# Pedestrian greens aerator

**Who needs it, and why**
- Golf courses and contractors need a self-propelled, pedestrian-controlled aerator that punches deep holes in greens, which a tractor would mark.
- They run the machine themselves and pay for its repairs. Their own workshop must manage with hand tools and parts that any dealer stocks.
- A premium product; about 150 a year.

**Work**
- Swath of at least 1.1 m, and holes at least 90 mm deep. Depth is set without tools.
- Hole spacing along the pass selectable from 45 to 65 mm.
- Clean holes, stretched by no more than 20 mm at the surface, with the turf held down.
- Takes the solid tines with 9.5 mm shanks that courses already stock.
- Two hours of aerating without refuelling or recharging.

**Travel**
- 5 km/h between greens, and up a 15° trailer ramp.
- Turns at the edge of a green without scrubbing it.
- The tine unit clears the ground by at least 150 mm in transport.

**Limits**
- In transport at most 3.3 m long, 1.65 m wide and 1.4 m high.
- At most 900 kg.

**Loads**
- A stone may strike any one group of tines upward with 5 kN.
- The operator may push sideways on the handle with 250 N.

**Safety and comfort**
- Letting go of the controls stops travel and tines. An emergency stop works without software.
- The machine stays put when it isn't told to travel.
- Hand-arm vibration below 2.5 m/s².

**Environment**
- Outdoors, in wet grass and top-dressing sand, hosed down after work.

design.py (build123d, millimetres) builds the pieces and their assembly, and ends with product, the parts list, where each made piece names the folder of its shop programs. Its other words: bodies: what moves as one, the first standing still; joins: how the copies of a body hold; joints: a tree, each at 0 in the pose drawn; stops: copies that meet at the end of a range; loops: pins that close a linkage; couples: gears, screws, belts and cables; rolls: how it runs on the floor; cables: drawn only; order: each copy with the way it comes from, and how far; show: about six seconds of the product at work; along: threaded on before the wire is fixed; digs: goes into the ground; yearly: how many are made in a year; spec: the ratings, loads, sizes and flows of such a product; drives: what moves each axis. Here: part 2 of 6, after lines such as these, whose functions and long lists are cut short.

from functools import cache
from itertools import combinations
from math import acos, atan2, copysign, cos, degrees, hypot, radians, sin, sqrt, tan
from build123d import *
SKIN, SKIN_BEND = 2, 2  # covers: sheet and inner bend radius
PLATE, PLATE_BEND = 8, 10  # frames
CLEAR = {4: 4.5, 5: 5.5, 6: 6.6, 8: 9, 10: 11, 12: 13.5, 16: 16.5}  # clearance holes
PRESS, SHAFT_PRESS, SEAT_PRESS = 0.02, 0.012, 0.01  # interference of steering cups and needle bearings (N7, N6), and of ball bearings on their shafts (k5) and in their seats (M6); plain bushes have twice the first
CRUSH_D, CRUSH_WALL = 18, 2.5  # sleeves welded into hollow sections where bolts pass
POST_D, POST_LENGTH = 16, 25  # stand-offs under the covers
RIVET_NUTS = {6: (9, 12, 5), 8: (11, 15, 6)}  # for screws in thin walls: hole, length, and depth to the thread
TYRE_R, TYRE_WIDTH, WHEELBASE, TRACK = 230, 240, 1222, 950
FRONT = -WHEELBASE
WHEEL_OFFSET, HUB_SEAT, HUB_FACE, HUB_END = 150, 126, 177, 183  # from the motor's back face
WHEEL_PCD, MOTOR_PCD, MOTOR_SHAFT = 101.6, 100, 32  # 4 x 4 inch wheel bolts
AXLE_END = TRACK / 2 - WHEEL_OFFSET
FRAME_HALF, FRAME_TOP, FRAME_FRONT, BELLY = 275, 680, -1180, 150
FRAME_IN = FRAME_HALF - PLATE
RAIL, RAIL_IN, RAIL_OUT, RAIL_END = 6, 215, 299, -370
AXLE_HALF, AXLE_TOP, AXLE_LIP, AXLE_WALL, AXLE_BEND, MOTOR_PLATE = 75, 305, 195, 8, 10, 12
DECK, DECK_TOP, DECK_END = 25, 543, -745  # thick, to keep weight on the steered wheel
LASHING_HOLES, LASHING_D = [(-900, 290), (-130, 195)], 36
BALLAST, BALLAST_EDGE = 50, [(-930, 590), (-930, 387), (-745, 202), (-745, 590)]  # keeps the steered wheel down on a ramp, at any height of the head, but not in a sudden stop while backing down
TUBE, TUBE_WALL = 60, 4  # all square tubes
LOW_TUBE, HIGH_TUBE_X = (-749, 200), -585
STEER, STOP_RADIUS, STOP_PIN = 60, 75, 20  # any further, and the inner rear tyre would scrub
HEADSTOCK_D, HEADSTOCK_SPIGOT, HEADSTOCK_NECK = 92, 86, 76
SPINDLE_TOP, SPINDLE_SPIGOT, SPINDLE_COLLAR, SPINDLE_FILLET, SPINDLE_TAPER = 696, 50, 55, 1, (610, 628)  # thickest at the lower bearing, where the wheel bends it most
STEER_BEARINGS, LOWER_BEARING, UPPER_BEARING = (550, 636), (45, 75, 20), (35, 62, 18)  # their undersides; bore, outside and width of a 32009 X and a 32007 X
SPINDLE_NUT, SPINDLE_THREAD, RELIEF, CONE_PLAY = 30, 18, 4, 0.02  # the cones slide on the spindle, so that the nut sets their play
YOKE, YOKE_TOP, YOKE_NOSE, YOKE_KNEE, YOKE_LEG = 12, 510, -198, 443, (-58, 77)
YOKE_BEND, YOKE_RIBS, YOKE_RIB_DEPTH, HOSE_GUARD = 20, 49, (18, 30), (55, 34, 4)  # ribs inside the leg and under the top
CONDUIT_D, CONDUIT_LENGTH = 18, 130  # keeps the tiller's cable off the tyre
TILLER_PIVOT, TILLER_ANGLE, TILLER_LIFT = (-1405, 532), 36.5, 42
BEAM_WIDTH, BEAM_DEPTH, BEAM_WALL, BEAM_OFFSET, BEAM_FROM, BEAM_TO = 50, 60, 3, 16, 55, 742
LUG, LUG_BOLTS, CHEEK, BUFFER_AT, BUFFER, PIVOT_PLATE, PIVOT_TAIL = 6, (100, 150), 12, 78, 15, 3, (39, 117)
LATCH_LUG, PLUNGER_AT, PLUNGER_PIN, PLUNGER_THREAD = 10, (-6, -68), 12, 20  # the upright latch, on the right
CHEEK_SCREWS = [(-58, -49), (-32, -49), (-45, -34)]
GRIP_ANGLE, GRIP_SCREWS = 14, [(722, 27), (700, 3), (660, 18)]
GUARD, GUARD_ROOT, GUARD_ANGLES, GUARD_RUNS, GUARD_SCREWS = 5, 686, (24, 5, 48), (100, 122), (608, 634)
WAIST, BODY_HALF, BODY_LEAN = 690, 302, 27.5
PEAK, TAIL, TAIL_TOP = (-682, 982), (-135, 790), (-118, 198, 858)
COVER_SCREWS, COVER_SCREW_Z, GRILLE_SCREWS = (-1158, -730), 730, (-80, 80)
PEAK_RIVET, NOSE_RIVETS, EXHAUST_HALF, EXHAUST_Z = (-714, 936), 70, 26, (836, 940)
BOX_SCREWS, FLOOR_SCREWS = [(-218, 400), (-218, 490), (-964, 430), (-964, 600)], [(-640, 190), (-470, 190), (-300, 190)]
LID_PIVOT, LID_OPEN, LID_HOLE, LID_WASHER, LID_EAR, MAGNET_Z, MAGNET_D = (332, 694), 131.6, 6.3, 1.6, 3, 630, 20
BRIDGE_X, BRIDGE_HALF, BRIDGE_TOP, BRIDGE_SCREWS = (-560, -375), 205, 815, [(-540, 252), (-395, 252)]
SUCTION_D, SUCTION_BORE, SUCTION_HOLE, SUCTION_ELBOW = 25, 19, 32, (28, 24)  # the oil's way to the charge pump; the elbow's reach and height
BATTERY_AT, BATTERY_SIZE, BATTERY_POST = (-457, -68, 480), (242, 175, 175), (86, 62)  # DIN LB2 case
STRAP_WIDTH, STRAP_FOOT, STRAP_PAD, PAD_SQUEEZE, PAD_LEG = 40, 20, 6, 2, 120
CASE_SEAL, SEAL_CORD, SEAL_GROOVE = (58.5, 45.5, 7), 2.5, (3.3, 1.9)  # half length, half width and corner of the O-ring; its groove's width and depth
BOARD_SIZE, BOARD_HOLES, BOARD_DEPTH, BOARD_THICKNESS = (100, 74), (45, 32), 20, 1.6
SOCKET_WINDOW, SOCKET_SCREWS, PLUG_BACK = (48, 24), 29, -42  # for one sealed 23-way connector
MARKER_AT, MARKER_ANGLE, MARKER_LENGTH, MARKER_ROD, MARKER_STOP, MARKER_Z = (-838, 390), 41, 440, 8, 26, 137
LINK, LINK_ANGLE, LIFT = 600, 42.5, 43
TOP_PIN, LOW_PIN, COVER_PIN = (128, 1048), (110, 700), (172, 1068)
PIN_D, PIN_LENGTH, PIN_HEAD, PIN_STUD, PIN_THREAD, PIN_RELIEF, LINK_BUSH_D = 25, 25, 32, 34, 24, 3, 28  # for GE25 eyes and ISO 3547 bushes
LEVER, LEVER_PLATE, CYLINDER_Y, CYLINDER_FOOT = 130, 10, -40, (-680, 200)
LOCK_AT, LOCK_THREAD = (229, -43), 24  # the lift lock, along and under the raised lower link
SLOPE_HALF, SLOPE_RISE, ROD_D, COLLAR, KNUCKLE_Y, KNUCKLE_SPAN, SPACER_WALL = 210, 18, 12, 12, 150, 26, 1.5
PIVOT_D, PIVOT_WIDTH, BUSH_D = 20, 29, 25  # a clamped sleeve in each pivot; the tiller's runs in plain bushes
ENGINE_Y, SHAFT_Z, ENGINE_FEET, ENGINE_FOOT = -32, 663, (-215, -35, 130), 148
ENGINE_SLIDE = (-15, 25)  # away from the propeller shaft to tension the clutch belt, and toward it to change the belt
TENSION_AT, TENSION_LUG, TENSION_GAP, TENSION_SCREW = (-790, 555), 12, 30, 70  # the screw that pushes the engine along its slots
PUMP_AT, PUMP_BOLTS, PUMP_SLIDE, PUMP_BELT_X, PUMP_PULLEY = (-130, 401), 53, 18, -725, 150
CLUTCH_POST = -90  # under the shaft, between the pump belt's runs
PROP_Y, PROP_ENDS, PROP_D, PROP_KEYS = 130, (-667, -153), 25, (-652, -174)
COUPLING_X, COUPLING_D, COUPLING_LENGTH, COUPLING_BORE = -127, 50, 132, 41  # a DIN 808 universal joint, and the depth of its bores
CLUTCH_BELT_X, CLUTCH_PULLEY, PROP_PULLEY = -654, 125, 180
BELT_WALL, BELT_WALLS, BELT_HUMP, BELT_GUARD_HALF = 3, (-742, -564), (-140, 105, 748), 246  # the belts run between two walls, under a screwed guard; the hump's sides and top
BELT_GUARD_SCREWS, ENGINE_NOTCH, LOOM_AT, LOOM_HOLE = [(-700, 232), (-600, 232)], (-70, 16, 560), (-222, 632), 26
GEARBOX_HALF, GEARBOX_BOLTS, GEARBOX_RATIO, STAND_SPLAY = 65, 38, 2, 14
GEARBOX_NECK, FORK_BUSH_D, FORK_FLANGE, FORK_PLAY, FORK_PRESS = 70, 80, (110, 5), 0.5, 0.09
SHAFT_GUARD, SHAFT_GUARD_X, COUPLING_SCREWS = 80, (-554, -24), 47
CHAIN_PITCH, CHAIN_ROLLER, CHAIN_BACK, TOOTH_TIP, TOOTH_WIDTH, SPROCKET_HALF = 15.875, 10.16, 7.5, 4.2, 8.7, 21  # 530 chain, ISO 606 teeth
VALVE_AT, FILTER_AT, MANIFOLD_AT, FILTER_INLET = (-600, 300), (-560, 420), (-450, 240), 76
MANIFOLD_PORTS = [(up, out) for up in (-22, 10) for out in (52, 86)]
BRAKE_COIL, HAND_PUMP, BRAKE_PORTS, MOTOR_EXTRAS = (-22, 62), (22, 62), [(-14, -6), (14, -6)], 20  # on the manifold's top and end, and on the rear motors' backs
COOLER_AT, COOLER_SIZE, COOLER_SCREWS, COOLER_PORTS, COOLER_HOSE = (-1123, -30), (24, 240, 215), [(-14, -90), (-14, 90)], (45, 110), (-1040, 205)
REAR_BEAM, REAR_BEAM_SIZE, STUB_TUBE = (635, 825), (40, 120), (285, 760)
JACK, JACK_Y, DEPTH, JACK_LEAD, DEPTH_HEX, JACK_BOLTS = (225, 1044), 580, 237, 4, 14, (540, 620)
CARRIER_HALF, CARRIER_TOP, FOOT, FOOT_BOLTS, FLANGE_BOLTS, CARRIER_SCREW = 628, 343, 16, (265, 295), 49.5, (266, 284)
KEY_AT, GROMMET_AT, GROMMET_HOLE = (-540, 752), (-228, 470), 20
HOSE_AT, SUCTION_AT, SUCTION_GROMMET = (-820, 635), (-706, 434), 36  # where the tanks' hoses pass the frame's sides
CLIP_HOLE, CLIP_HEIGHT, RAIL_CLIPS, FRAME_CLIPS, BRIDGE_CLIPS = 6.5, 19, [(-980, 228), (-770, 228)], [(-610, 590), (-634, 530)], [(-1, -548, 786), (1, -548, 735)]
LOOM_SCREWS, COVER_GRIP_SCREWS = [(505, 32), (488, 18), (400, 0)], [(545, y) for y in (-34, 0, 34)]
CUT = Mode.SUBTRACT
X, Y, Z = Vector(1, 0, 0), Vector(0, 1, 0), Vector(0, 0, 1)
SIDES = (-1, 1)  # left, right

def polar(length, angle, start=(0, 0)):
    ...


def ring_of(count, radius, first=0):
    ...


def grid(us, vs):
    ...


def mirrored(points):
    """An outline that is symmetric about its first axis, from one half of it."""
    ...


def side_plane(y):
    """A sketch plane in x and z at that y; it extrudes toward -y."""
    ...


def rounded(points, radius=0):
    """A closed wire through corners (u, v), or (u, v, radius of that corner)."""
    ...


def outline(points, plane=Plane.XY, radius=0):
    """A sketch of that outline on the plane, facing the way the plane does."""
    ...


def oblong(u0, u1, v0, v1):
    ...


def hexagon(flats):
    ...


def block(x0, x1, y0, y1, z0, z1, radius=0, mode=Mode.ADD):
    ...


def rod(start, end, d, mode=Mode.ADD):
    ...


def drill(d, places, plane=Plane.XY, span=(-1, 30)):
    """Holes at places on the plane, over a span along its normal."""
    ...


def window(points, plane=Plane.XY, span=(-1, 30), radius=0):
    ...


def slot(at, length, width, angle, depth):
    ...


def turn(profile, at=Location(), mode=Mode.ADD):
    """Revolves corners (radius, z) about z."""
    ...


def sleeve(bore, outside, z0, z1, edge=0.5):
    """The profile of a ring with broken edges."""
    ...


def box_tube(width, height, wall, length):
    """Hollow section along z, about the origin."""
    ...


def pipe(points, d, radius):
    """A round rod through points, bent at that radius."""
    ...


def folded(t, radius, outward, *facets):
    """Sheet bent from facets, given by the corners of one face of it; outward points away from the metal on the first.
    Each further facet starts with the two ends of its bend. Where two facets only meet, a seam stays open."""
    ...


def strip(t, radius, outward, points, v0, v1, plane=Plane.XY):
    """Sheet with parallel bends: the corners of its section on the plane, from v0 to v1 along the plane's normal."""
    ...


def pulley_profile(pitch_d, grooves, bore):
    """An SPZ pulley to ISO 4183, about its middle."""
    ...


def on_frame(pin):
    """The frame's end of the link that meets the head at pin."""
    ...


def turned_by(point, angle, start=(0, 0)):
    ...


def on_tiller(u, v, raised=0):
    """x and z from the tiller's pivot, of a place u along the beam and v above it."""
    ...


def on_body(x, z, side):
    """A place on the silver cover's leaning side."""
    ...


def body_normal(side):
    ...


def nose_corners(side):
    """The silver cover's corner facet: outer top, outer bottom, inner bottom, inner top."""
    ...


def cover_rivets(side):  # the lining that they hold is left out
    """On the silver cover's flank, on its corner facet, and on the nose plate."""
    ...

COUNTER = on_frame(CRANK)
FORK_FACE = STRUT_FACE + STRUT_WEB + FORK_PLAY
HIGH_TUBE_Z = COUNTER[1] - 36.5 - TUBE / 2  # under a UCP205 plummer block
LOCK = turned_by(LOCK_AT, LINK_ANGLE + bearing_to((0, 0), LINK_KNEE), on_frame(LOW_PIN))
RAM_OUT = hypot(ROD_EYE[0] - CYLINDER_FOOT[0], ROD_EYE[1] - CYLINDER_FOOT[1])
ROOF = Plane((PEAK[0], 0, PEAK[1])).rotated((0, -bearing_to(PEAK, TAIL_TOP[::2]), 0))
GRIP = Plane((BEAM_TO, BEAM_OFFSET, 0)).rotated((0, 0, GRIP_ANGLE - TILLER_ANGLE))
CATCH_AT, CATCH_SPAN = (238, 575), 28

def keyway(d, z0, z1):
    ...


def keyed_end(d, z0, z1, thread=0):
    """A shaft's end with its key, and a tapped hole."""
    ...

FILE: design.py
@cache
def make_valve_block():
    with BuildPart() as p:
        block(-45, 45, -35, 35, 0, 70, 3)
        for x in (-22, 22):
            rod((x, 35, 40), (x, 90, 40), 36)
            rod((x, -12, 70), (x, -12, 86), 16)
            rod((x, 18, 70), (x, 18, 86), 16)
        drill(8, [(-30, 0), (30, 0)], span=(0, 18))
    return p.part


@cache
def make_manifold():
    with BuildPart() as p:
        block(-45, 45, -38, 26, 0, 102, 3)
        for up, out in MANIFOLD_PORTS:
            rod((-60, up, out), (60, up, out), 18)
        (x, out), (pump_x, pump_out) = BRAKE_COIL, HAND_PUMP
        rod((x, 26, out), (x, 80, out), 36)
        turn([(0, 0), (12, 0), (12, 44), (5, 44), (5, 60), (16, 64), (16, 76, 4), (0, 76)], Plane((pump_x, 26, pump_out), z_dir=Y).location)
        rod((x, 26, 22), (x, 42, 22), 14)  # the brake valve's drain
        for x, up in BRAKE_PORTS:
            rod((x, up, 102), (x, up, 116), 14)
        drill(8, [(-30, 0), (30, 0)], span=(0, 18))
    return p.part


@cache
def make_oil_filter():
    with BuildPart() as p:
        block(-42, 42, -16, 16, 0, 90, 4)
        rod((0, -16, 48), (0, -125, 48), 76)
        rod((42, 0, 48), (56, 0, 48), 20)
        rod((-42, 0, FILTER_INLET), (-56, 0, FILTER_INLET), SUCTION_D)
        rod((0, 0, 90), (0, 0, 104), SUCTION_D)
        rod((42, 0, 20), (56, 0, 20), 14)
        drill(8, [(-30, 0), (30, 0)], span=(0, 18))
    return p.part


@cache
def make_oil_cooler():
    """Stands on its foot before the engine's fan, which draws air through it; the origin is under its front face."""
    depth, width, height = COOLER_SIZE
    with BuildPart() as p:
        block(0, depth, -width / 2, width / 2, 0, height, 3)
        block(-26, 1, -width / 2 + 10, width / 2 - 10, 0, 6)
        add([Solid.make_box(depth + 2, width - 44, 9, Plane((-1, 22 - width / 2, z))) for z in range(20, height - 12, 14)], mode=CUT)
        for z in COOLER_PORTS:
            rod((depth / 2, width / 2, z), (depth / 2, width / 2 + 16, z), 18)
        drill(CLEAR[8], COOLER_SCREWS, span=(0, 7))
    return p.part


@cache
def make_cylinder_barrel():
    """From its foot eye along x. With the head raised, the piston lies on the gland."""
    half, gland = PIVOT_WIDTH / 2 - 0.5, RAM_OUT - 195
    with BuildPart() as p:
        rod((0, 0, -half), (0, 0, half), 42)
        block(0, 34, -17, 17, -half, half)
        rod((34, 0, 0), (240, 0, 0), 60)
        for x in (52, 210):
            rod((x, 0, 0), (x, 44, 0), 16)
        extrude(outline(hexagon(22), Plane((52, 26, 0), x_dir=X, z_dir=Y)), 12)  # hose-burst valve
        rod((110, 0, 0), (110, 40, 0), 20)  # position sensor
        rod((70, 0, 0), (gland, 0, 0), 50, CUT)
        rod((gland, 0, 0), (240, 0, 0), 25.1, CUT)
        drill(PIVOT_D, [(0, 0)], span=(-20, 20))
    return p.part


@cache
def make_cylinder_rod():
    """From its eye along -x."""
    half = PIVOT_WIDTH / 2 - 0.5
    with BuildPart() as p:
        rod((0, 0, -half), (0, 0, half), 42)
        rod((-15, 0, 0), (-220, 0, 0), 24.9)
        rod((-195, 0, 0), (-225, 0, 0), 49.9)
        drill(PIVOT_D, [(0, 0)], span=(-20, 20))
    return p.part


@cache
def make_top_link():
    with BuildPart() as p:
        for x, way in ((0, 1), (LINK, -1)):
            rod((x, 0, -8), (x, 0, 8), 56)
            rod((x, 0, -10), (x, 0, 10), 35)
            extrude(outline([(x, -24), (x + way * 70, -11), (x + way * 70, 11), (x, 24)]), 8, both=True)
        rod((60, 0, 0), (LINK - 60, 0, 0), 19)
        turn([(0, 155), (13, 155), (15.5, 175), (15.5, 455), (13, 475), (0, 475)], Rot(0, 90, 0))
        extrude(outline([(-16, -16, 8), (44, -8, 6), (44, 8, 6), (-16, 16, 8)], Plane((147, 0, 0), x_dir=Y, z_dir=X)), 8)  # lock lever
        drill(PIN_D, [(0, 0), (LINK, 0)], span=(-11, 11))
    return p.part


# ---------------------------------------------------------------- engine and gearbox; the origin is on the shaft, at the mounting face
def vee(side):
    """A cylinder's axis is this plane's normal."""
    return Plane((-125 + side * 12, 0, 0), x_dir=X, z_dir=(0, side, 1))


ENGINE_BASE = DECK_TOP - SHAFT_Z
ENGINE_BOLTS = grid(ENGINE_FEET[:2], [s * ENGINE_FEET[2] for s in SIDES])
CANISTER_Z = 293
SILENCER = Plane((105, 0, 217), x_dir=X, z_dir=Y)
TAIL_PIPE = [(105, 140, 217), (105, 192, 217), (105, 240, 265)]  # out through the right cover, up and away from the side box


@cache
def make_engine_block():  # without its small levers, pipes and wires
    with BuildPart() as p:
        extrude(outline([(-118, ENGINE_BASE), (118, ENGINE_BASE), (125, 10), (55, 100), (-55, 100), (-125, 10)], Plane.YZ, 14), -250)
        block(-240, -10, -ENGINE_FOOT, ENGINE_FOOT, ENGINE_BASE, ENGINE_BASE + 24, 10)
        for side in SIDES:
            axis = vee(side)
            rod(axis.origin, axis.from_local_coords((0, 0, 185)), 84)
            rod((-125, side * 105, 105), (-56, side * 105, 105), 42)  # exhaust port
            for k in range(8):
                extrude(outline(oblong(-62, 62, -52, 52), axis.offset(104 + 10 * k), 14), 4)
            extrude(outline(oblong(-55, 55, -44, 44), axis.offset(180), 14), 36, taper=10)  # rocker cover
            for u, v in grid((-38, 38), (-27, 27)):
                extrude(outline([(u + a, v + b) for a, b in hexagon(10)], axis.offset(216)), 4)
            for v in (-22, 22):  # ribs
                extrude(outline(oblong(-26, 26, v - 2, v + 2), axis.offset(216), 1.5), 3)
        block(-235, -100, -68, 60, 100, 228, 12)  # carburettor and its manifold
        block(-238, -90, -72, 64, 205, 228, 12)
        block(-150, -120, -66, 58, 228, CANISTER_Z - 45)
        rod((-235, -150, -55), (-90, -150, -55), 68)  # starter
        rod((-110, 100, -70), (-110, 185, -70), 72)  # oil filter
        rod((-150, 0, CANISTER_Z), (-120, 0, CANISTER_Z), 118, CUT)
        turn([(0, -40), (22, -40), (22, -30), (17.55, -30), (17.55, 0), (0, 0)], Rot(0, 90, 0), CUT)
        drill(10, ENGINE_BOLTS, span=(ENGINE_BASE, ENGINE_BASE + 24))
        drill(8, [(0, CLUTCH_POST)], Plane.YZ, (-20, 0))
    return p.part


@cache
def make_engine_shroud():
    with BuildPart() as p:
        extrude(outline([(-135, ENGINE_BASE + 6), (135, ENGINE_BASE + 6), (160, 40), (95, 125), (-95, 125), (-160, 40)], Plane.YZ.offset(-250), 40), -92)
        for k in range(6):
            turn(sleeve(20 + 34 * k, 36 + 34 * k, 342, 350, 0), Rot(0, -90, 0))  # fan guard
        loft([outline([(-345 - grow, -55 - grow, 16), (-345 - grow, 55 + grow, 16), (-252, 72 + grow, 4), (-252, -72 - grow, 4)], Plane.XY.offset(z)) for z, grow in ((110, 0), (165, 12), (215, 24))], ruled=True)
        for z in (170, 182, 194):  # louvres
            window(oblong(-380, -275, -110, 110), span=(z, z + 5))
            block(-350, -260, -62, 62, z, z + 5, 10)
    return p.part


@cache
def make_air_cleaner():
    along = Pos(0, 0, CANISTER_Z) * Rot(0, 90, 0)
    with BuildPart() as p:
        turn([(0, -300), (22, -300), (22, -255), (40, -255), (44, -245), (59, -240, 8), (59, -105), (63, -105), (63, -62, 6), (0, -55)], along)
        add(pipe([(-295, 0, CANISTER_Z), (-352, 0, CANISTER_Z), (-352, 135, CANISTER_Z - 22), (-262, 105, CANISTER_Z - 48), (-215, 40, CANISTER_Z - 42)], 46, 34))
        turn([(0, 0), (24, 0), (24, 42), (62, 42, 6), (71, 52, 6), (71, 84, 4), (64, 88), (14, 104), (12, 108), (0, 108)], Plane((-140, 0, CANISTER_Z + 54), z_dir=-Y).location)  # rain cap
        rod((-140, -12, CANISTER_Z), (-140, -12, CANISTER_Z + 54), 48)
        turn([(0, 0), (6, 0), (6, 50), (13, 52), (13, 74, 4), (0, 76)], Pos(-280, 0, CANISTER_Z))  # restriction gauge
        rod((-314, 0, CANISTER_Z), (-302, 0, CANISTER_Z), 49)  # hose clip
        rod((-308, -12, CANISTER_Z + 27), (-308, 12, CANISTER_Z + 27), 10)
        add(make_engine_block(), mode=CUT)
    return p.part


@cache
def make_oil_cap():
    with BuildPart() as p:
        rod((-137, -132, 150), (-137, -132, 182), 30)
        block(-157, -117, -144, -120, 176, 192, 8)
        add(make_engine_block(), mode=CUT)
    return p.part


@cache
def make_silencer():
    with BuildPart() as p:
        turn([(0, -115), (55, -115, 12), (55, 155, 12), (0, 155)], SILENCER.location)
        for side in SIDES:
            add(pipe([(-90, side * 105, 105), (-50, side * 105, 105), (-15, side * 95, 172), (105, side * 60, 205)], 30, 35))  # over the belt guard, with room to lift it
        add(pipe(TAIL_PIPE, 30, 35))
        rod(TAIL_PIPE[2], Vector(TAIL_PIPE[2]) + (Vector(TAIL_PIPE[1]) - Vector(TAIL_PIPE[2])) * 0.6, 27, CUT)
        add(make_engine_block(), mode=CUT)
    return p.part


@cache
def make_heat_shield():
    """Stands off the silencer, toward the cover and the electrics"""
    with BuildPart() as p:
        turn([(55, -100), (62.5, -100), (62.5, 140), (55, 140), (55, 138.5), (61, 138.5), (61, -98.5), (55, -98.5)], SILENCER.location)
        window([(0, 0), polar(150, 50), polar(150, 130), polar(150, 200)], SILENCER, (-110, 150))
    return p.part


ENGINE_SEAT, CLUTCH_END = PUMP_BELT_X - 8 - DECK_END, CLUTCH_BELT_X + 14 - DECK_END


@cache
def make_engine_shaft():
    with BuildPart() as p:
        turn([(0, -39.9), (21.9, -39.9), (21.9, -30.1), (17.5, -30.1), (17.5, ENGINE_SEAT), (0, ENGINE_SEAT)])
        keyed_end(25.4, ENGINE_SEAT, CLUTCH_END - 2, 12)
    return p.part


@cache
def make_clutch_rotor():
    with BuildPart() as p:
        turn([(12.7, ENGINE_SEAT + 16), (30, ENGINE_SEAT + 16), (30, 32.9), (25, 32.9), (25, 55.1), (30, 55.1), (30, 56), (68, 56), (68, 68), (40, 68), (40, CLUTCH_END - 28), (12.7, CLUTCH_END - 28)])
        turn(pulley_profile(CLUTCH_PULLEY, 2, 25.4), Pos(0, 0, CLUTCH_END - 14))
        keyway(25.4, 0, CLUTCH_END)
    return p.part


@cache
def make_clutch_coil():
    """Its torque arm reaches over the pump's pulley to the engine."""
    with BuildPart() as p:
        turn(sleeve(50.1, 136, 33, 55, 0))
        block(CLUTCH_POST - 12, -60, -12, 12, 33, 39)
        rod((CLUTCH_POST, 0, 0), (CLUTCH_POST, 0, 39), 16)
        drill(8.5, [(CLUTCH_POST, 0)], span=(0, 40))
    return p.part


@cache
def make_gearbox():
    """The origin is where its shafts cross: the input leaves toward -x, the output toward -y."""
    h = GEARBOX_HALF
    with BuildPart() as p:
        block(-h, h, -h, h, -h, h, 12)
        rod((-h, 0, 0), (-h - 30, 0, 0), GEARBOX_NECK)
        rod((0, -h, 0), (0, FORK_FACE - PROP_Y, 0), 124)
        rod((0, -h, 0), (0, SPROCKET_HALF + 6 - PROP_Y, 0), GEARBOX_NECK)  # carries the output's outer bearing
        turn([(0, -34), (24.05, -34), (24.05, 40), (30, 40), (30, 50), (24.05, 50), (24.05, PROP_Y), (0, PROP_Y)], Rot(90, 0, 0), CUT)
        turn([(0, 20), (20, 20), (20, 50), (15.05, 50), (15.05, 100), (0, 100)], Rot(0, -90, 0), CUT)
        drill(10, grid([s * GEARBOX_BOLTS for s in SIDES], [s * GEARBOX_BOLTS for s in SIDES]), span=(-h, 22 - h))
    return p.part


@cache
def make_gearbox_input():
    end = COUNTER[0] - COUPLING_X - COUPLING_LENGTH / 2 + COUPLING_BORE - 1
    with BuildPart() as p:
        turn([(0, 25), (19.9, 25), (19.9, 49.9), (15, 49.9), (15, end - 40.5), (0, end - 40.5)])
        keyed_end(PROP_D, end - 40.5, end)
    return p.part


@cache
def make_gearbox_output():
    seat = PROP_Y - SPROCKET_HALF
    with BuildPart() as p:
        turn([(0, -33.9), (24, -33.9), (24, 40.1), (29.9, 40.1), (29.9, 49.9), (24, 49.9), (24, seat), (0, seat)])
        keyed_end(28, seat, PROP_Y + SPROCKET_HALF - 1, 12)
    return p.part


@cache
def make_coupling():  # its two forks and their cross are drawn in line, as one body
    """It carries the propeller shaft's rear end, and bends by as much as the welded seats of gearbox and plummer block stand out of line."""
    r, half = COUPLING_D / 2, COUPLING_LENGTH / 2
    with BuildPart() as p:
        rod((0, 0, -half), (0, 0, half), COUPLING_D)
        for side, fork in zip(SIDES, (Plane.XZ, Plane.YZ)):
            z0, z1 = sorted((side * half, side * (half - COUPLING_BORE)))
            rod((0, 0, z0), (0, 0, z1), PROP_D, CUT)
            keyway(PROP_D, z0, z1)
            for way in SIDES:
                window([(way * 14, side * 12), (way * 14, side * 20), (way * (r + 1), side * 23), (way * (r + 1), side * 12)], fork, (-r, r))
        drill(8, [(0, s * COUPLING_SCREWS) for s in SIDES], Plane.YZ, (-30, 0))
    return p.part


# ---------------------------------------------------------------- electrics, tiller head and jacks
@cache
def make_battery():
    length, width, height = BATTERY_SIZE
    with BuildPart() as p:
        block(-length / 2, length / 2, -width / 2, width / 2, 0, height - 3, 6)
        chamfer(p.edges().group_by(Axis.Z)[0], 3)
        block(-length / 2 + 4, length / 2 - 4, -width / 2, 35, height - 3, height, 4)
        for side in SIDES:
            rod(*[(side * BATTERY_POST[0], BATTERY_POST[1], height + up) for up in (-3, 16)], 18)
    return p.part


@cache
def make_fuse_box():
    with BuildPart() as p:
        block(-45, 45, -36, 36, 0, 28, 6)
        block(-60, 60, -10, 10, 0, 4, 4)
        drill(CLEAR[5], [(-52, 0), (52, 0)])
    return p.part


@cache
def make_controller_socket():
    """Stands on the board; its flange and gasket lie on the bridge at z = 0, and its shroud reaches through."""
    a, b = SOCKET_WINDOW[0] / 2 - 0.3, SOCKET_WINDOW[1] / 2 - 0.3
    with BuildPart() as p:
        block(-a, a, -b, b, -20, 0, 4)
        block(-SOCKET_SCREWS - 5, SOCKET_SCREWS + 5, -b - 4, b + 4, 0, 9, 4)
        block(-18, 18, -7, 7, 9, BOARD_DEPTH - BOARD_THICKNESS, 2)
        block(2 - a, a - 2, 2 - b, b - 2, -20, -4, 2, CUT)
        drill(2.3, [(s * SOCKET_SCREWS, 0) for s in SIDES], span=(0, 8))
    return p.part


@cache
def make_controller_plug():  # its latch and its key are left out
    a, b = SOCKET_WINDOW[0] / 2 - 0.3, SOCKET_WINDOW[1] / 2 - 0.3
    with BuildPart() as p:
        block(-a, a, -b, b, PLUG_BACK, -20, 4)
        block(2 - a, a - 2, 2 - b, b - 2, -20, -4, 2)
    return p.part


@cache
def make_case_seal():
    """As round as it is sold: the case's screws squeeze it by a quarter."""
    x, y, r = CASE_SEAL
    path = Pos(0, 0, SEAL_GROOVE[1] - SEAL_CORD / 2) * rounded(oblong(-x, x, -y, y), r)
    with BuildPart() as p:
        add(Solid.sweep(Face(Wire.make_circle(SEAL_CORD / 2, Plane(path.position_at(0), z_dir=path.tangent_at(0)))), path))
    return p.part


@cache
def make_cover_grip():
    with BuildPart() as p:
        extrude(outline([(-45, 8, 2), (-28, 8), (-24, 0), (22, 0), (22, 12, 4), (-45, 12, 2)], side_plane(50)), 100)
        drill(CLEAR[6], [(0, y) for _, y in COVER_GRIP_SCREWS])
    return p.part


@cache
def make_catch():
    """Behind the box's wall; its magnet comes through, flush, and holds the lid's skirt."""
    up = MAGNET_Z - CATCH_AT[1]
    with BuildPart() as p:
        extrude(outline([(-22, -10), (22, -10), (22, 12), (14, up + 14), (-14, up + 14), (-22, 12)], Plane.XY.offset(-14), 5), 14)
        rod((0, up, 0), (0, up, SKIN), MAGNET_D)
        drill(6, [(-CATCH_SPAN / 2, 0), (CATCH_SPAN / 2, 0)], span=(-14, 0))
    return p.part


def grip_section(s, half, low, high):
    return outline(oblong(-half, half, low, high), Plane(GRIP.from_local_coords((s, 0, 0)), x_dir=-Z, z_dir=GRIP.x_dir), min(half, high - low) * 0.35)


def on_grip(s, up, across):
    return GRIP.from_local_coords((s, up, across))


@cache
def make_tiller_head():
    """In the tiller's own frame: x along the beam, y up. Its stem fills the beam's end."""
    a, b = BEAM_WIDTH / 2 - BEAM_WALL - 0.1, BEAM_DEPTH / 2 - BEAM_WALL - 0.3
    with BuildPart() as p:
        loft([grip_section(*row) for row in ((14, 36, -36, 36), (60, 56, -46, 44), (150, 60, -52, 47), (215, 50, -46, 48), (256, 46, -40, 47))])
        extrude(outline(oblong(-a, a, BEAM_OFFSET - b, BEAM_OFFSET + b), Plane((BEAM_TO + 30, 0, 0), x_dir=-Z, z_dir=X), 5), -122)
        for side in SIDES:
            add(pipe([on_grip(205, 12, side * 30), on_grip(205, -4, side * 195), on_grip(75, -18, side * 195), on_grip(30, 2, side * 40)], 32, 52))
            loft([outline([(s, w) for s, w in ((28, side * 25), (34, side * (78 + grow / 2)), (78, side * (135 + grow)), (128, side * (112 + grow)), (160, side * 25))], Plane(on_grip(0, up, 0), x_dir=GRIP.x_dir, z_dir=-GRIP.y_dir), 12)
                  for up, grow in ((-26, 0), (-4, 0), (30, -44))], ruled=True)
        for side in SIDES:
            drill(8, GRIP_SCREWS, span=(side * a - 12, side * a + 12))
    return p.part


@cache
def make_body_switch():
    with BuildPart() as p:
        loft([grip_section(*row) for row in ((256, 50, -44, 51), (272, 50, -42, 50), (284, 42, -30, 40))], ruled=True)
        for up in (-19, -3, 13, 29):  # ribs
            rod(on_grip(283, up, -32), on_grip(283, up, 32), 6)
    return p.part


@cache
def make_travel_wing(side):
    with BuildPart() as p:
        plane = Plane(on_grip(0, 0, side * 56), x_dir=GRIP.x_dir, z_dir=Z)
        extrude(outline([(160, 12), (178, 44), (226, 42), (232, 10), (246, -26), (224, -36), (204, -14), (176, -14)], plane, 9), side * 30)
        add(make_tiller_head(), mode=CUT)
    return p.part


@cache
def make_rocker(side, along, across, top, length):
    with BuildPart() as p:
        plane = Plane(on_grip(0, top, 0), x_dir=GRIP.x_dir, z_dir=-GRIP.y_dir)
        extrude(outline(oblong(along - length / 2, along + length / 2, side * (across - 9), side * (across + 9)), plane, 8), 18)
        add(make_tiller_head(), mode=CUT)
    return p.part


@cache
def make_stop_button():
    with BuildPart() as p:
        turn([(0, 30), (17, 30), (17, 52), (10, 54), (10, 60), (19, 60), (19, 70, 5), (0, 73)], Plane(on_grip(98, 0, 0), z_dir=GRIP.y_dir).location)
        add(make_tiller_head(), mode=CUT)
    return p.part


@cache
def make_marker_finger(side):
    """Bent to the rear, as it trails in the grass."""
    way, end = MARKER_WAY, Vector(MARKER_PATH[3])
    with BuildPart() as p:
        rod(end - way * 35, end + way * 12, 16)
        add(pipe([end + way * 5, end + Vector(4, 0, -45), end + Vector(-40, side * -52, -84)], 13, 45))
        rod(end - way * 36, end, MARKER_ROD - 0.3, CUT)
    return p.part


@cache
def make_finger_clip():
    """A worm-drive hose clip about z."""
    with BuildPart() as p:
        turn(sleeve(16, 17.4, -4.5, 4.5, 0))
        rod((12, -9, 0), (12, 9, 0), 7.6)
    return p.part


JACK_FOOT = CARRIER_TOP - JACK[1]


@cache
def make_jack():
    """The origin is where the cross shaft meets the screw."""
    with BuildPart() as p:
        block(-25, 25, -25, 25, -444, 0, 5)
        block(-28, 28, -28, 28, -40, 28, 6)
        block(22, STUB_TUBE[0] - TUBE / 2 - JACK[0], JACK_BOLTS[0] - JACK_Y - 16, JACK_BOLTS[1] - JACK_Y + 16, STUB_TUBE[1] - JACK[1] - 30, STUB_TUBE[1] - JACK[1] + 30)
        turn([(0, -444), (20.1, -444), (20.1, -315), (22.5, -315), (22.5, -300 + DEPTH), (10.05, -300 + DEPTH), (10.05, -30), (18, -30), (18, -12), (0, -12)], mode=CUT)
        rod((0, -28, 0), (0, 28, 0), 24.1, CUT)
        rod((0, -6, 0), (0, 6, 0), 26.2, CUT)
        drill(CLEAR[10], [(y - JACK_Y, STUB_TUBE[1] - JACK[1]) for y in JACK_BOLTS], Plane.YZ, (20, 40))
    return p.part


@cache
def make_jack_pinion():
    with BuildPart() as p:
        rod((0, 0, -28.5), (0, 0, 28.5), 24)
        rod((0, 0, -5.9), (0, 0, 5.9), 26)
        window(hexagon(DEPTH_HEX + 0.1), span=(-30, 30))
    return p.part


@cache
def make_jack_screw():
    with BuildPart() as p:
        turn([(0, -335), (10, -335), (10, -29.9), (17.9, -29.9), (17.9, -20), (11, -13.2), (0, -13.2)])
    return p.part


@cache
def make_jack_leg():
    with BuildPart() as p:
        turn([(0, JACK_FOOT), (9, JACK_FOOT), (20, JACK_FOOT + FOOT), (20, -315), (22.4, -315), (22.4, -300), (10.05, -300), (10.05, -330), (16, -330), (16, JACK_FOOT + 20), (0, JACK_FOOT + 20)])
        block(-8, FOOT_BOLTS[1] - JACK[0] + 15, -22, 22, JACK_FOOT, JACK_FOOT + FOOT, 5)
        drill(CLEAR[10], [(x - JACK[0], 0) for x in FOOT_BOLTS], span=(JACK_FOOT, JACK_FOOT + FOOT))
    return p.part


# ---------------------------------------------------------------- frame
@cache
def make_frame_side():
    edge = [(FRAME_FRONT, FRAME_TOP), (FRAME_FRONT, 480, 30), (-1085, 365, 60), (-770, BELLY, 60), (-AXLE_HALF, BELLY), (-AXLE_HALF, AXLE_TOP, AXLE_BEND + AXLE_WALL),
            (55, AXLE_TOP), (55, 335, 10), (-195, 520, 60), (-250, 570, 30), (-250, FRAME_TOP, 10)]
    with BuildPart() as p:
        extrude(outline(edge), PLATE)
        drill(CLEAR[16], [on_frame(TOP_PIN), on_frame(LOW_PIN)])
        drill(8, BOX_SCREWS + FLOOR_SCREWS)
        drill(CLEAR[8], [(x + dx, z) for x, z in (VALVE_AT, FILTER_AT, MANIFOLD_AT) for dx in (-30, 30)])
        drill(ROD_D + 0.3, [on_frame(COVER_PIN)])
        drill(CLIP_HOLE, FRAME_CLIPS)
        drill(LOCK_THREAD, [LOCK])
        drill(LASHING_D, LASHING_HOLES)
        drill(GROMMET_HOLE, [HOSE_AT])
        drill(SUCTION_GROMMET, [SUCTION_AT])
    return p.part


@cache
def make_ballast():
    """Stands on the frame's side, in the front of the side box and clear of its sloping floor."""
    with BuildPart() as p:
        extrude(outline(BALLAST_EDGE, radius=10), BALLAST)
    return p.part


@cache
def make_rail():
    with BuildPart() as p:
        block(FRAME_FRONT, RAIL_END, RAIL_IN, RAIL_OUT, -RAIL / 2, RAIL / 2, 5)
        drill(6, BRIDGE_SCREWS + BELT_GUARD_SCREWS, span=(-RAIL, RAIL))
        drill(CLIP_HOLE, RAIL_CLIPS, span=(-RAIL, RAIL))
    return p.part


def deck_blank():
    flank = [turned_by((r, -STOP_PIN / 2), 180 - STEER) for r in (55, 92)]  # the steering stop
    half = [(-55, 32, 20), (-38, 50, 8), *flank, (FRAME_FRONT - FRONT, 125, 20), (FRAME_FRONT - FRONT, FRAME_IN), (DECK_END - FRONT, FRAME_IN)]
    with BuildPart() as p:
        extrude(outline(mirrored(half)), DECK)
        drill(HEADSTOCK_SPIGOT + 0.4, [(0, 0)])
        drill(40, [(COOLER_HOSE[0] - FRONT, COOLER_HOSE[1])])
        drill(8, [(COOLER_AT[0] + x - FRONT, COOLER_AT[1] + y) for x, y in COOLER_SCREWS])
    return p.part


ENGINE_SLOTS, ENGINE_SLOT = [(DECK_END - FRONT + x, ENGINE_Y + y + sum(ENGINE_SLIDE) / 2) for x, y in ENGINE_BOLTS], ENGINE_SLIDE[1] - ENGINE_SLIDE[0] + CLEAR[10]


@cache
def make_deck():
    with BuildPart() as p:
        add(deck_blank())
        for middle in ENGINE_SLOTS:
            slot(middle, ENGINE_SLOT, CLEAR[10], 90, DECK)
    return p.part


@cache
def make_brace():
    with BuildPart() as p:
        extrude(outline(mirrored([(-46, 30, 15), (FRAME_FRONT - FRONT, 170, 30), (FRAME_FRONT - FRONT, FRAME_IN), (97, FRAME_IN)])), RAIL)
        drill(HEADSTOCK_NECK + 0.4, [(0, 0)])
    return p.part


CUP_SEATS = [(STEER_BEARINGS[0] + LOWER_BEARING[2], LOWER_BEARING[1] - PRESS), (STEER_BEARINGS[1], UPPER_BEARING[1] - PRESS)]  # the floor and the diameter of each

@cache
def make_headstock(stock=0):
    """The seats of its cups and seals keep that stock until they are bored in the welded frame."""
    (low, a), (high, b) = [(z, d / 2) for z, d in CUP_SEATS]
    bottom, top, r, foot, neck = DECK_TOP - DECK, FRAME_TOP, HEADSTOCK_D / 2, HEADSTOCK_SPIGOT / 2, HEADSTOCK_NECK / 2
    with BuildPart() as p:
        turn([(a + 1, bottom), (foot - 1, bottom), (foot, bottom + 1), (foot, DECK_TOP), (r, DECK_TOP), (r, top - RAIL), (neck, top - RAIL), (neck, top - 1), (neck - 1, top), (b + 1, top),
              (b - stock, top - 1 - stock), (b - stock, high), (b - 4, high), (b - 4, low + 14), (a - 4, low + 6), (a - 4, low), (a - stock, low), (a - stock, bottom + 1 + stock)], Pos(0, 0, -bottom))
    return p.part


@cache
def make_bulkhead():
    with BuildPart() as p:
        block(-FRAME_IN, FRAME_IN, LOW_TUBE[1] + TUBE / 2, DECK_TOP - DECK, 0, PLATE)
        for dy, d in ((0, 83), (-PUMP_BOLTS, CLEAR[10]), (PUMP_BOLTS, CLEAR[10])):  # SAE A two-bolt flange, which slides to tension its belt
            slot((PUMP_AT[0] + dy, PUMP_AT[1]), d + 2 * PUMP_SLIDE, d, 90, PLATE)
        window(oblong(-20, 220, 270, 480), radius=30)  # hoses
        drill(GROMMET_HOLE, [GROMMET_AT])  # the pump's cable
    return p.part


@cache
def make_low_tube():
    with BuildPart() as p:
        box_tube(TUBE, TUBE, TUBE_WALL, 2 * FRAME_IN)
    return p.part


@cache
def sawn_sleeve(outside, wall, length):
    with BuildPart() as p:
        turn(sleeve(outside - 2 * wall, outside, -length, 0, 0))
    return p.part


def make_tube_sleeve():
    return sawn_sleeve(CRUSH_D, CRUSH_WALL, TUBE)


def make_beam_sleeve():
    return sawn_sleeve(CRUSH_D, CRUSH_WALL, BEAM_WIDTH)


def make_high_tube():
    with BuildPart() as p:
        box_tube(TUBE, TUBE, TUBE_WALL, 2 * FRAME_IN)
        drill(CRUSH_D, [(0, -PROP_Y + s * 52.5) for s in SIDES], Plane.XZ, (-TUBE, TUBE))
    return p.part


@cache
def make_axle_channel():
    half = AXLE_END - MOTOR_PLATE
    with BuildPart() as p:
        add(strip(AXLE_WALL, AXLE_BEND, -X, [(-AXLE_HALF, AXLE_LIP), (-AXLE_HALF, AXLE_TOP), (AXLE_HALF, AXLE_TOP), (AXLE_HALF, AXLE_LIP)], -half, half, Plane.XZ))
        window(oblong(120, 240, 160, 262), Plane.YZ, (-AXLE_HALF - 1, 0), 20)  # hoses
    return p.part


@cache
def make_motor_plate():
    with BuildPart() as p:
        block(-82, 82, -82, 82, 0, MOTOR_PLATE, 12)
        drill(CLEAR[12], ring_of(4, MOTOR_PCD / 2, 45))
        drill(62, [(0, 0)])
    return p.part


@cache
def make_gearbox_stand():
    top, half = COUNTER[1] - GEARBOX_HALF, GEARBOX_HALF + 5
    x0, x1 = COUNTER[0] - GEARBOX_HALF, COUNTER[0] + GEARBOX_HALF
    foot = AXLE_TOP + 5 * sin(radians(STAND_SPLAY))
    splay = lambda z: half + (top - z) * tan(radians(STAND_SPLAY))
    legs = [[(x0, s * half, top), (x1, s * half, top), (x1, s * splay(top - 40), top - 40), (55, s * splay(foot), foot), (-55, s * splay(foot), foot), (x0, s * splay(top - 40), top - 40)] for s in SIDES]
    with BuildPart() as p:
        add(folded(5, 6, Z, [(x, y, top) for x, y in oblong(x0, x1, -half, half)], *legs))
        drill(CLEAR[10], grid([COUNTER[0] + s * GEARBOX_BOLTS for s in SIDES], [s * GEARBOX_BOLTS for s in SIDES]), span=(top - 6, top + 1))
    return p.part


@cache
def make_cylinder_lug():
    root = LOW_TUBE[0] + TUBE / 2 - CYLINDER_FOOT[0]
    with BuildPart() as p:
        extrude(outline([(root, -22), (22, -22, 21), (22, 22, 21), (root, 22)]), LEVER_PLATE)
        drill(12.5, [(0, 0)])
    return p.part


@cache
def make_tension_lug():
    with BuildPart() as p:
        extrude(outline([(-22, DECK_TOP - TENSION_AT[1]), (22, DECK_TOP - TENSION_AT[1]), (13, 13, 8), (-13, 13, 8)]), TENSION_LUG)
        drill(10, [(0, 0)])
    return p.part


def belt_wall(bottom):
    """Across the frame, under the rails and up round the guard's hump; x is across the machine and y up."""
    (left, right, top), over = BELT_HUMP, SKIN + 1
    half = lambda s, y: [(s * FRAME_IN, bottom), (s * FRAME_IN, FRAME_TOP), (s * (RAIL_IN - 2), FRAME_TOP), (s * (RAIL_IN - 2), FRAME_TOP + RAIL + over, 2), (y, FRAME_TOP + RAIL + over, 4), (y, top + over, 6)]
    extrude(outline([*half(1, right + over), *half(-1, left - over)[::-1]]), BELT_WALL)


@cache
def make_front_belt_wall():
    """The crankcase covers its notch, wherever the engine stands in its slots."""
    with BuildPart() as p:
        belt_wall(DECK_TOP - DECK)
        window(oblong(*ENGINE_NOTCH, BELT_HUMP[2] + 30), radius=15)
    return p.part


@cache
def make_rear_belt_wall():
    with BuildPart() as p:
        belt_wall(HIGH_TUBE_Z + TUBE / 2)
        drill(40, [(PROP_Y, COUNTER[1])])
        drill(LOOM_HOLE, [LOOM_AT])
    return p.part


@cache
def make_belt_guard():
    """Lies on the rails between both walls, over the clutch and both belts; it lifts, and goes out to the right."""
    (left, right, top), foot = BELT_HUMP, FRAME_TOP + RAIL
    section = [(-BELT_GUARD_HALF, foot), (left, foot), (left, top), (right, top), (right, foot), (BELT_GUARD_HALF, foot)]
    with BuildPart() as p:
        add(strip(SKIN, SKIN_BEND, -Z, section, BELT_WALLS[0] + BELT_WALL + 1, BELT_WALLS[1] - 1, Plane.YZ))
        drill(CLEAR[6], [(x, s * y) for x, y in BELT_GUARD_SCREWS for s in SIDES], span=(foot - 1, foot + 3))
    return p.part


@cache
def make_battery_tray():
    half, lip = BATTERY_SIZE[1] / 2 + 0.2, COUNTER[1] - SHAFT_GUARD / 2 - BATTERY_AT[2]  # the shaft guard lies on both lips
    with BuildPart() as p:
        add(strip(3, 3, X, [(-half, lip), (-half, 0), (half, 0), (half, lip)], -FRAME_IN, FRAME_IN, Plane.XZ))
        drill(CLEAR[8], [(0, BATTERY_AT[1] + s * (BATTERY_SIZE[0] / 2 + STRAP_FOOT)) for s in SIDES], span=(-4, 1))
    return p.part


@cache
def make_cover_bracket():
    under = lambda z: tuple(on_body(0, z, 1) - Y * (SKIN / cos(radians(BODY_LEAN))))[1:]
    with BuildPart() as p:
        add(strip(3, 3, -Z, [(250, FRAME_TOP + RAIL), under(FRAME_TOP + RAIL), under(COVER_SCREW_Z + 14)], -20, 20, Plane.YZ))
        drill(RIVET_NUTS[6][0], [(0, 0)], Plane(on_body(0, COVER_SCREW_Z, 1), z_dir=body_normal(1)), (-6, 0))
    return p.part


@cache
def make_cover_post():
    with BuildPart() as p:
        rod((0, 0, 0), (0, 0, POST_LENGTH), POST_D)
        drill(6, [(0, 0)])
    return p.part


# ---------------------------------------------------------------- steering and tiller
@cache
def make_yoke():
    """One leg carries the wheel motor; the origin is on the steering axis."""
    out, (x0, x1) = WHEEL_OFFSET + YOKE, YOKE_LEG
    edge = YOKE_TOP - YOKE_KNEE - out
    top = [(YOKE_NOSE, edge, YOKE_TOP), (x1, edge, YOKE_TOP), (x1, 90, YOKE_TOP), (-120, 90, YOKE_TOP), (YOKE_NOSE, 50, YOKE_TOP)]
    shoulder = [top[0], top[1], (x1, -out, YOKE_KNEE), (x0, -out, YOKE_KNEE)]
    leg = [shoulder[2], shoulder[3], (x0, -out, 195), (-35, -out, 170), (50, -out, 170), (x1, -out, 200)]
    with BuildPart() as p:
        add(folded(YOKE, YOKE_BEND, Z, top, shoulder, leg))
        face = side_plane(-WHEEL_OFFSET).shift_origin((0, -WHEEL_OFFSET, TYRE_R))
        drill(CLEAR[12], ring_of(4, MOTOR_PCD / 2, 45), face)
        drill(62, [(0, 0)], face)
        drill(SPINDLE_SPIGOT + 0.4, [(0, 0)], span=(YOKE_TOP - YOKE - 1, YOKE_TOP + 1))
        drill(STOP_PIN, [(-STOP_RADIUS, 0)], span=(YOKE_TOP - YOKE - 1, YOKE_TOP + 1))
    return p.part


@cache
def make_yoke_rib():
    """Inside the yoke, from the motor to past the spindle; x is across the machine and y up. The tiller's cable passes its notch."""
    leg, top, (side, under), r = -WHEEL_OFFSET, YOKE_TOP - YOKE, YOKE_RIB_DEPTH, CONDUIT_D / 2 - SPACER_WALL
    knee = YOKE_KNEE - YOKE * tan(radians(22.5))
    notch = [(-r, top), (-r, top - CONDUIT_D + SPACER_WALL, r), (r, top - CONDUIT_D + SPACER_WALL, r), (r, top)]
    with BuildPart() as p:
        extrude(outline([(leg, 280), (leg, knee, YOKE_BEND), (leg + top - knee, top, YOKE_BEND), *notch, (80, top), (80, top - 6), (30, top - under, 40),
                         (-90, top - under, 20), (leg + side, top - under - 42, 20), (leg + side, 320, 40), (leg + 6, 280)], Plane.XY.offset(-YOKE / 2)), YOKE)
    return p.part


@cache
def make_hose_guard():
    """Its flanks run on down past the motor's screws, and stiffen the leg in line with the ribs."""
    half, depth, t = HOSE_GUARD
    back = [(x, -depth, z) for x, z in oblong(-half, half, 285, 425)]
    flanks = [[(s * half, -depth, 285), (s * half, -depth, 425), (s * half, 0, 425), (s * half, 0, 205), (s * half, -8, 205), (s * half, 14 - depth, 275)] for s in SIDES]
    with BuildPart() as p:
        add(folded(t, t, -Y, back, *flanks))
    return p.part


def make_conduit():
    return sawn_sleeve(CONDUIT_D, SPACER_WALL, CONDUIT_LENGTH)


@cache
def make_stop_pin():
    r = STOP_PIN / 2
    with BuildPart() as p:
        turn([(0, 0), (r - 1, 0), (r, 1), (r, 39), (r - 1, 40), (0, 40)])
    return p.part


def make_spindle():
    """Hollow, with chamfered mouths, for the tiller's cable; M30 x 1.5 at the top."""
    low, bottom, run, nut = STEER_BEARINGS[0], YOKE_TOP - YOKE, SPINDLE_TOP - SPINDLE_THREAD, SPINDLE_NUT / 2
    spigot, collar, (big, r) = SPINDLE_SPIGOT / 2, SPINDLE_COLLAR / 2, [(bearing[0] - CONE_PLAY) / 2 for bearing in (LOWER_BEARING, UPPER_BEARING)]
    with BuildPart() as p:
        turn([(10, bottom + 3), (13, bottom), (spigot - 1, bottom), (spigot, bottom + 1), (spigot, YOKE_TOP), (collar, YOKE_TOP), (collar, low - 1), (collar - 1, low), (big, low, SPINDLE_FILLET),
              (big, SPINDLE_TAPER[0]), (r, SPINDLE_TAPER[1]), (r, run - RELIEF - 1), (r - 1, run - RELIEF),
              (nut - 1.3, run - RELIEF), (nut - 1.3, run), (nut, run), (nut, SPINDLE_TOP - 1.3), (nut - 1.3, SPINDLE_TOP), (11.5, SPINDLE_TOP), (10, SPINDLE_TOP - 1.5)], Pos(0, 0, -bottom))
    return p.part


def spacer(bore, outside, length):
    with BuildPart() as p:
        turn(sleeve(bore, outside, 0, length))
    return p.part


@cache
def make_spindle_spacer():
    return spacer(UPPER_BEARING[0] + 0.2, 45, FRAME_TOP + 2 - STEER_BEARINGS[1] - UPPER_BEARING[2])


@cache
def make_hub():
    seat, face, end = 0, HUB_FACE - HUB_SEAT, HUB_END - HUB_SEAT
    r = MOTOR_SHAFT / 2
    with BuildPart() as p:
        turn([(r + 1, seat), (27, seat), (28, 1), (28, face - 14), (63, face - 14), (64, face - 13), (64, face - 1), (63, face), (31, face), (31, end - 1), (30, end), (r + 1, end), (r, end - 1), (r, 1)])
        keyway(MOTOR_SHAFT, seat, end)
        drill(12, ring_of(4, WHEEL_PCD / 2, 45), span=(face - 15, face + 1))
    return p.part


@cache
def make_hinge_cheek():
    base, edge = YOKE_TOP - TILLER_PIVOT[1], FRONT + YOKE_NOSE - TILLER_PIVOT[0]
    seat = BEAM_OFFSET - BEAM_DEPTH / 2 - BUFFER - PLATE
    with BuildPart() as p:
        extrude(outline([(62, base), (62, base + 8), (18, 21, 20), (-22, 21, 15), (*on_tiller(42, seat), 5), on_tiller(BUFFER_AT + 20, seat), (-104, 8, 8), (-66, -60, 12), (edge, -60, 6), (edge, base)]), CHEEK)
        drill(BUSH_D, [(0, 0)])
        drill(PLUNGER_PIN + 0.5, [on_tiller(*PLUNGER_AT, TILLER_LIFT)])
        drill(6, CHEEK_SCREWS)
    return p.part


@cache
def make_buffer_seat():
    with BuildPart() as p:
        block(-20, 20, -22, 22, -PLATE, 0, 4)
        drill(8, [(0, 0)], span=(-PLATE, 0))
    return p.part


def lug_plate(thickness, *tail):
    raised = radians(TILLER_ANGLE + TILLER_LIFT)
    heel = [((YOKE_TOP - TILLER_PIVOT[1] - v * cos(raised)) / sin(raised), v) for v in (38, 24)]  # stands flat on the yoke when the tiller is up
    extrude(outline([*heel, (-16, -18, 14), *tail, (170, -18, 8), (170, 36, 8), (85, 36, 20), (55, 19, 20), (14, 19, 10), (-6, 41, 8)]), thickness)
    drill(12.5, [(0, 0)])
    drill(CLEAR[10], [(u, BEAM_OFFSET) for u in LUG_BOLTS])


@cache
def make_tiller_lug():
    with BuildPart() as p:
        lug_plate(LUG)
    return p.part


@cache
def make_latch_lug():
    """The right lug: its tail reaches round the yoke's nose, and holds the plunger far from the pivot."""
    u, v = PLUNGER_AT
    with BuildPart() as p:
        lug_plate(LATCH_LUG, (5, -21, 5), (2, -39, 8), (u - 28, v + 5, 18), (u + 7, v - 31, 18), (48, -18, 25))
        drill(PLUNGER_THREAD, [PLUNGER_AT])
    return p.part


@cache
def make_pivot_plate():
    """Under the head of the tiller's bolt; its tail lies along x."""
    with BuildPart() as p:
        extrude(outline(mirrored([(-20, 27, 19), (PIVOT_TAIL[0], 7, 8)])), PIVOT_PLATE)
        drill(12.5, [(0, 0)])
    return p.part


@cache
def make_tiller_beam():
    """Along z from the pivot; y is up."""
    with BuildPart() as p:
        with Locations((0, BEAM_OFFSET, (BEAM_FROM + BEAM_TO) / 2)):
            add(tube_length(BEAM_WIDTH, BEAM_DEPTH, BEAM_WALL, BEAM_TO - BEAM_FROM))
        drill(CRUSH_D, [(BEAM_OFFSET, u) for u in LUG_BOLTS], Plane.YZ, (-30, 30))
        drill(CLEAR[8], [(v, u) for u, v in GRIP_SCREWS], Plane.YZ, (-30, 30))
        drill(RIVET_NUTS[6][0], [(v, u) for u, v in LOOM_SCREWS], Plane.YZ, (10, 30))
        drill(RIVET_NUTS[6][0], [(0, u) for u in GUARD_SCREWS], side_plane(BEAM_OFFSET + BEAM_DEPTH / 2), (-1, 10))
    return p.part


def tube_length(width, height, wall, length):
    with BuildPart() as p:
        box_tube(width, height, wall, length)
    return p.part


@cache
def make_hand_guard():
    """Two horns round the operator's hands; the origin is at the root of its bend, on the beam."""
    elbow = polar(GUARD_RUNS[0], GUARD_ANGLES[0])
    first, second, third = (Plane((x, 0, z)).rotated((0, -angle, 0)) for (x, z), angle in zip(((0, 0), elbow, polar(GUARD_RUNS[1], GUARD_ANGLES[1], elbow)), GUARD_ANGLES))
    on = lambda plane, points, side=1: [plane.from_local_coords((u, side * v)) for u, v in points]
    fork = mirrored([(0, 24), (10, 24), (10, 30), (-66, 30), (-66, 44), (-6, 104), (70, 186), (GUARD_RUNS[0], 198), (GUARD_RUNS[0], 164), (84, 158), (36, 88), (28, 50)])
    arm = [(0, 198), (0, 164), (66, 160), (100, 146), (GUARD_RUNS[1], 128), (GUARD_RUNS[1], 170), (100, 182), (66, 193)]
    tip = [(0, 170), (0, 128), (14, 108), (26, 62), (52, 66), (42, 118), (24, 152)]
    foot = [(0, -24, 0), (0, 24, 0), *[(GUARD_SCREWS[0] - GUARD_ROOT - 14, y, 0) for y in (24, -24)]]
    with BuildPart() as p:
        add(folded(GUARD, GUARD, -Z, on(first, fork), foot, *[on(plane, points, s) for s in SIDES for plane, points in ((second, arm), (third, tip))]))
        drill(CLEAR[6], [(u - GUARD_ROOT, 0) for u in GUARD_SCREWS])
    return p.part


@cache
def make_pivot_sleeve():
    return spacer(12.5, PIVOT_D - 0.03, PIVOT_WIDTH)


@cache
def make_tiller_sleeve():
    return spacer(12.5, PIVOT_D - 0.06, BEAM_WIDTH)


# ---------------------------------------------------------------- bodywork
def cover_side(side):
    at = lambda x, z: on_body(x, z, side)
    nose, notch, peak, tail = nose_corners(side), at(-893, 787), at(*PEAK), at(*TAIL)
    edge, inward = (peak - notch).normalized(), body_normal(side) * -22
    lip = [notch + edge * 12, peak - edge * 26]
    flank = [nose[1], at(-680, WAIST), at(-612, 805), tail, peak, notch, nose[0]]
    with BuildPart() as p:
        add(folded(SKIN, SKIN_BEND, body_normal(side), flank, nose, [*lip, lip[1] + inward, lip[0] + inward]))
        for x in COVER_SCREWS:
            drill(CLEAR[6], [(0, 0)], Plane(at(x, COVER_SCREW_Z), z_dir=body_normal(side)), (-3, 1))
        for rivet in cover_rivets(side)[:2]:
            drill(4.1, [(0, 0)], rivet, (-3, 1))
        if side > 0:  # for the tail pipe, tall enough to lift the cover off
            low, high = EXHAUST_Z
            window(oblong(-EXHAUST_HALF, EXHAUST_HALF, 0, (high - low) / cos(radians(BODY_LEAN))), Plane(at(DECK_END + TAIL_PIPE[0][0], low), x_dir=-X, z_dir=body_normal(side)), (-3, 1), 20)
    return p.part


@cache
def make_left_cover():
    return cover_side(-1)


@cache
def make_right_cover():
    return cover_side(1)


@cache
def make_cover_roof():
    corner = lambda s: Vector(TAIL_TOP[0], s * TAIL_TOP[1], TAIL_TOP[2])
    wings = []
    for s in SIDES:
        peak, tail = on_body(*PEAK, s), on_body(*TAIL, s)
        wings.append([peak + (corner(s) - peak) * 0.12, corner(s), tail + (corner(s) - tail) * 0.005, peak + (tail - peak) * 0.12 + (corner(s) - tail) * 0.005])
    front = [on_body(*PEAK, s) - Y * s * 2.2 for s in SIDES]
    with BuildPart() as p:
        add(folded(SKIN, SKIN_BEND, Z, [front[0], wings[0][0], corner(-1), corner(1), wings[1][0], front[1]], *wings))
        drill(CLEAR[5], grid([18], GRILLE_SCREWS), ROOF, (-3, 1))
    return p.part


@cache
def make_nose_plate():
    (low, high), gap = nose_corners(1)[2:], 0.6
    corners = lambda p, q: [(p.X, gap - p.Y, p.Z), (p.X, p.Y - gap, p.Z), (q.X, q.Y - gap, q.Z), (q.X, gap - q.Y, q.Z)]
    with BuildPart() as p:
        add(folded(SKIN, SKIN_BEND, -X, corners(low, high), corners(high, high + Vector(75, -12, 0))))
        for side in SIDES:
            drill(4.1, [(0, 0)], cover_rivets(side)[2], (-3, 1))
    return p.part
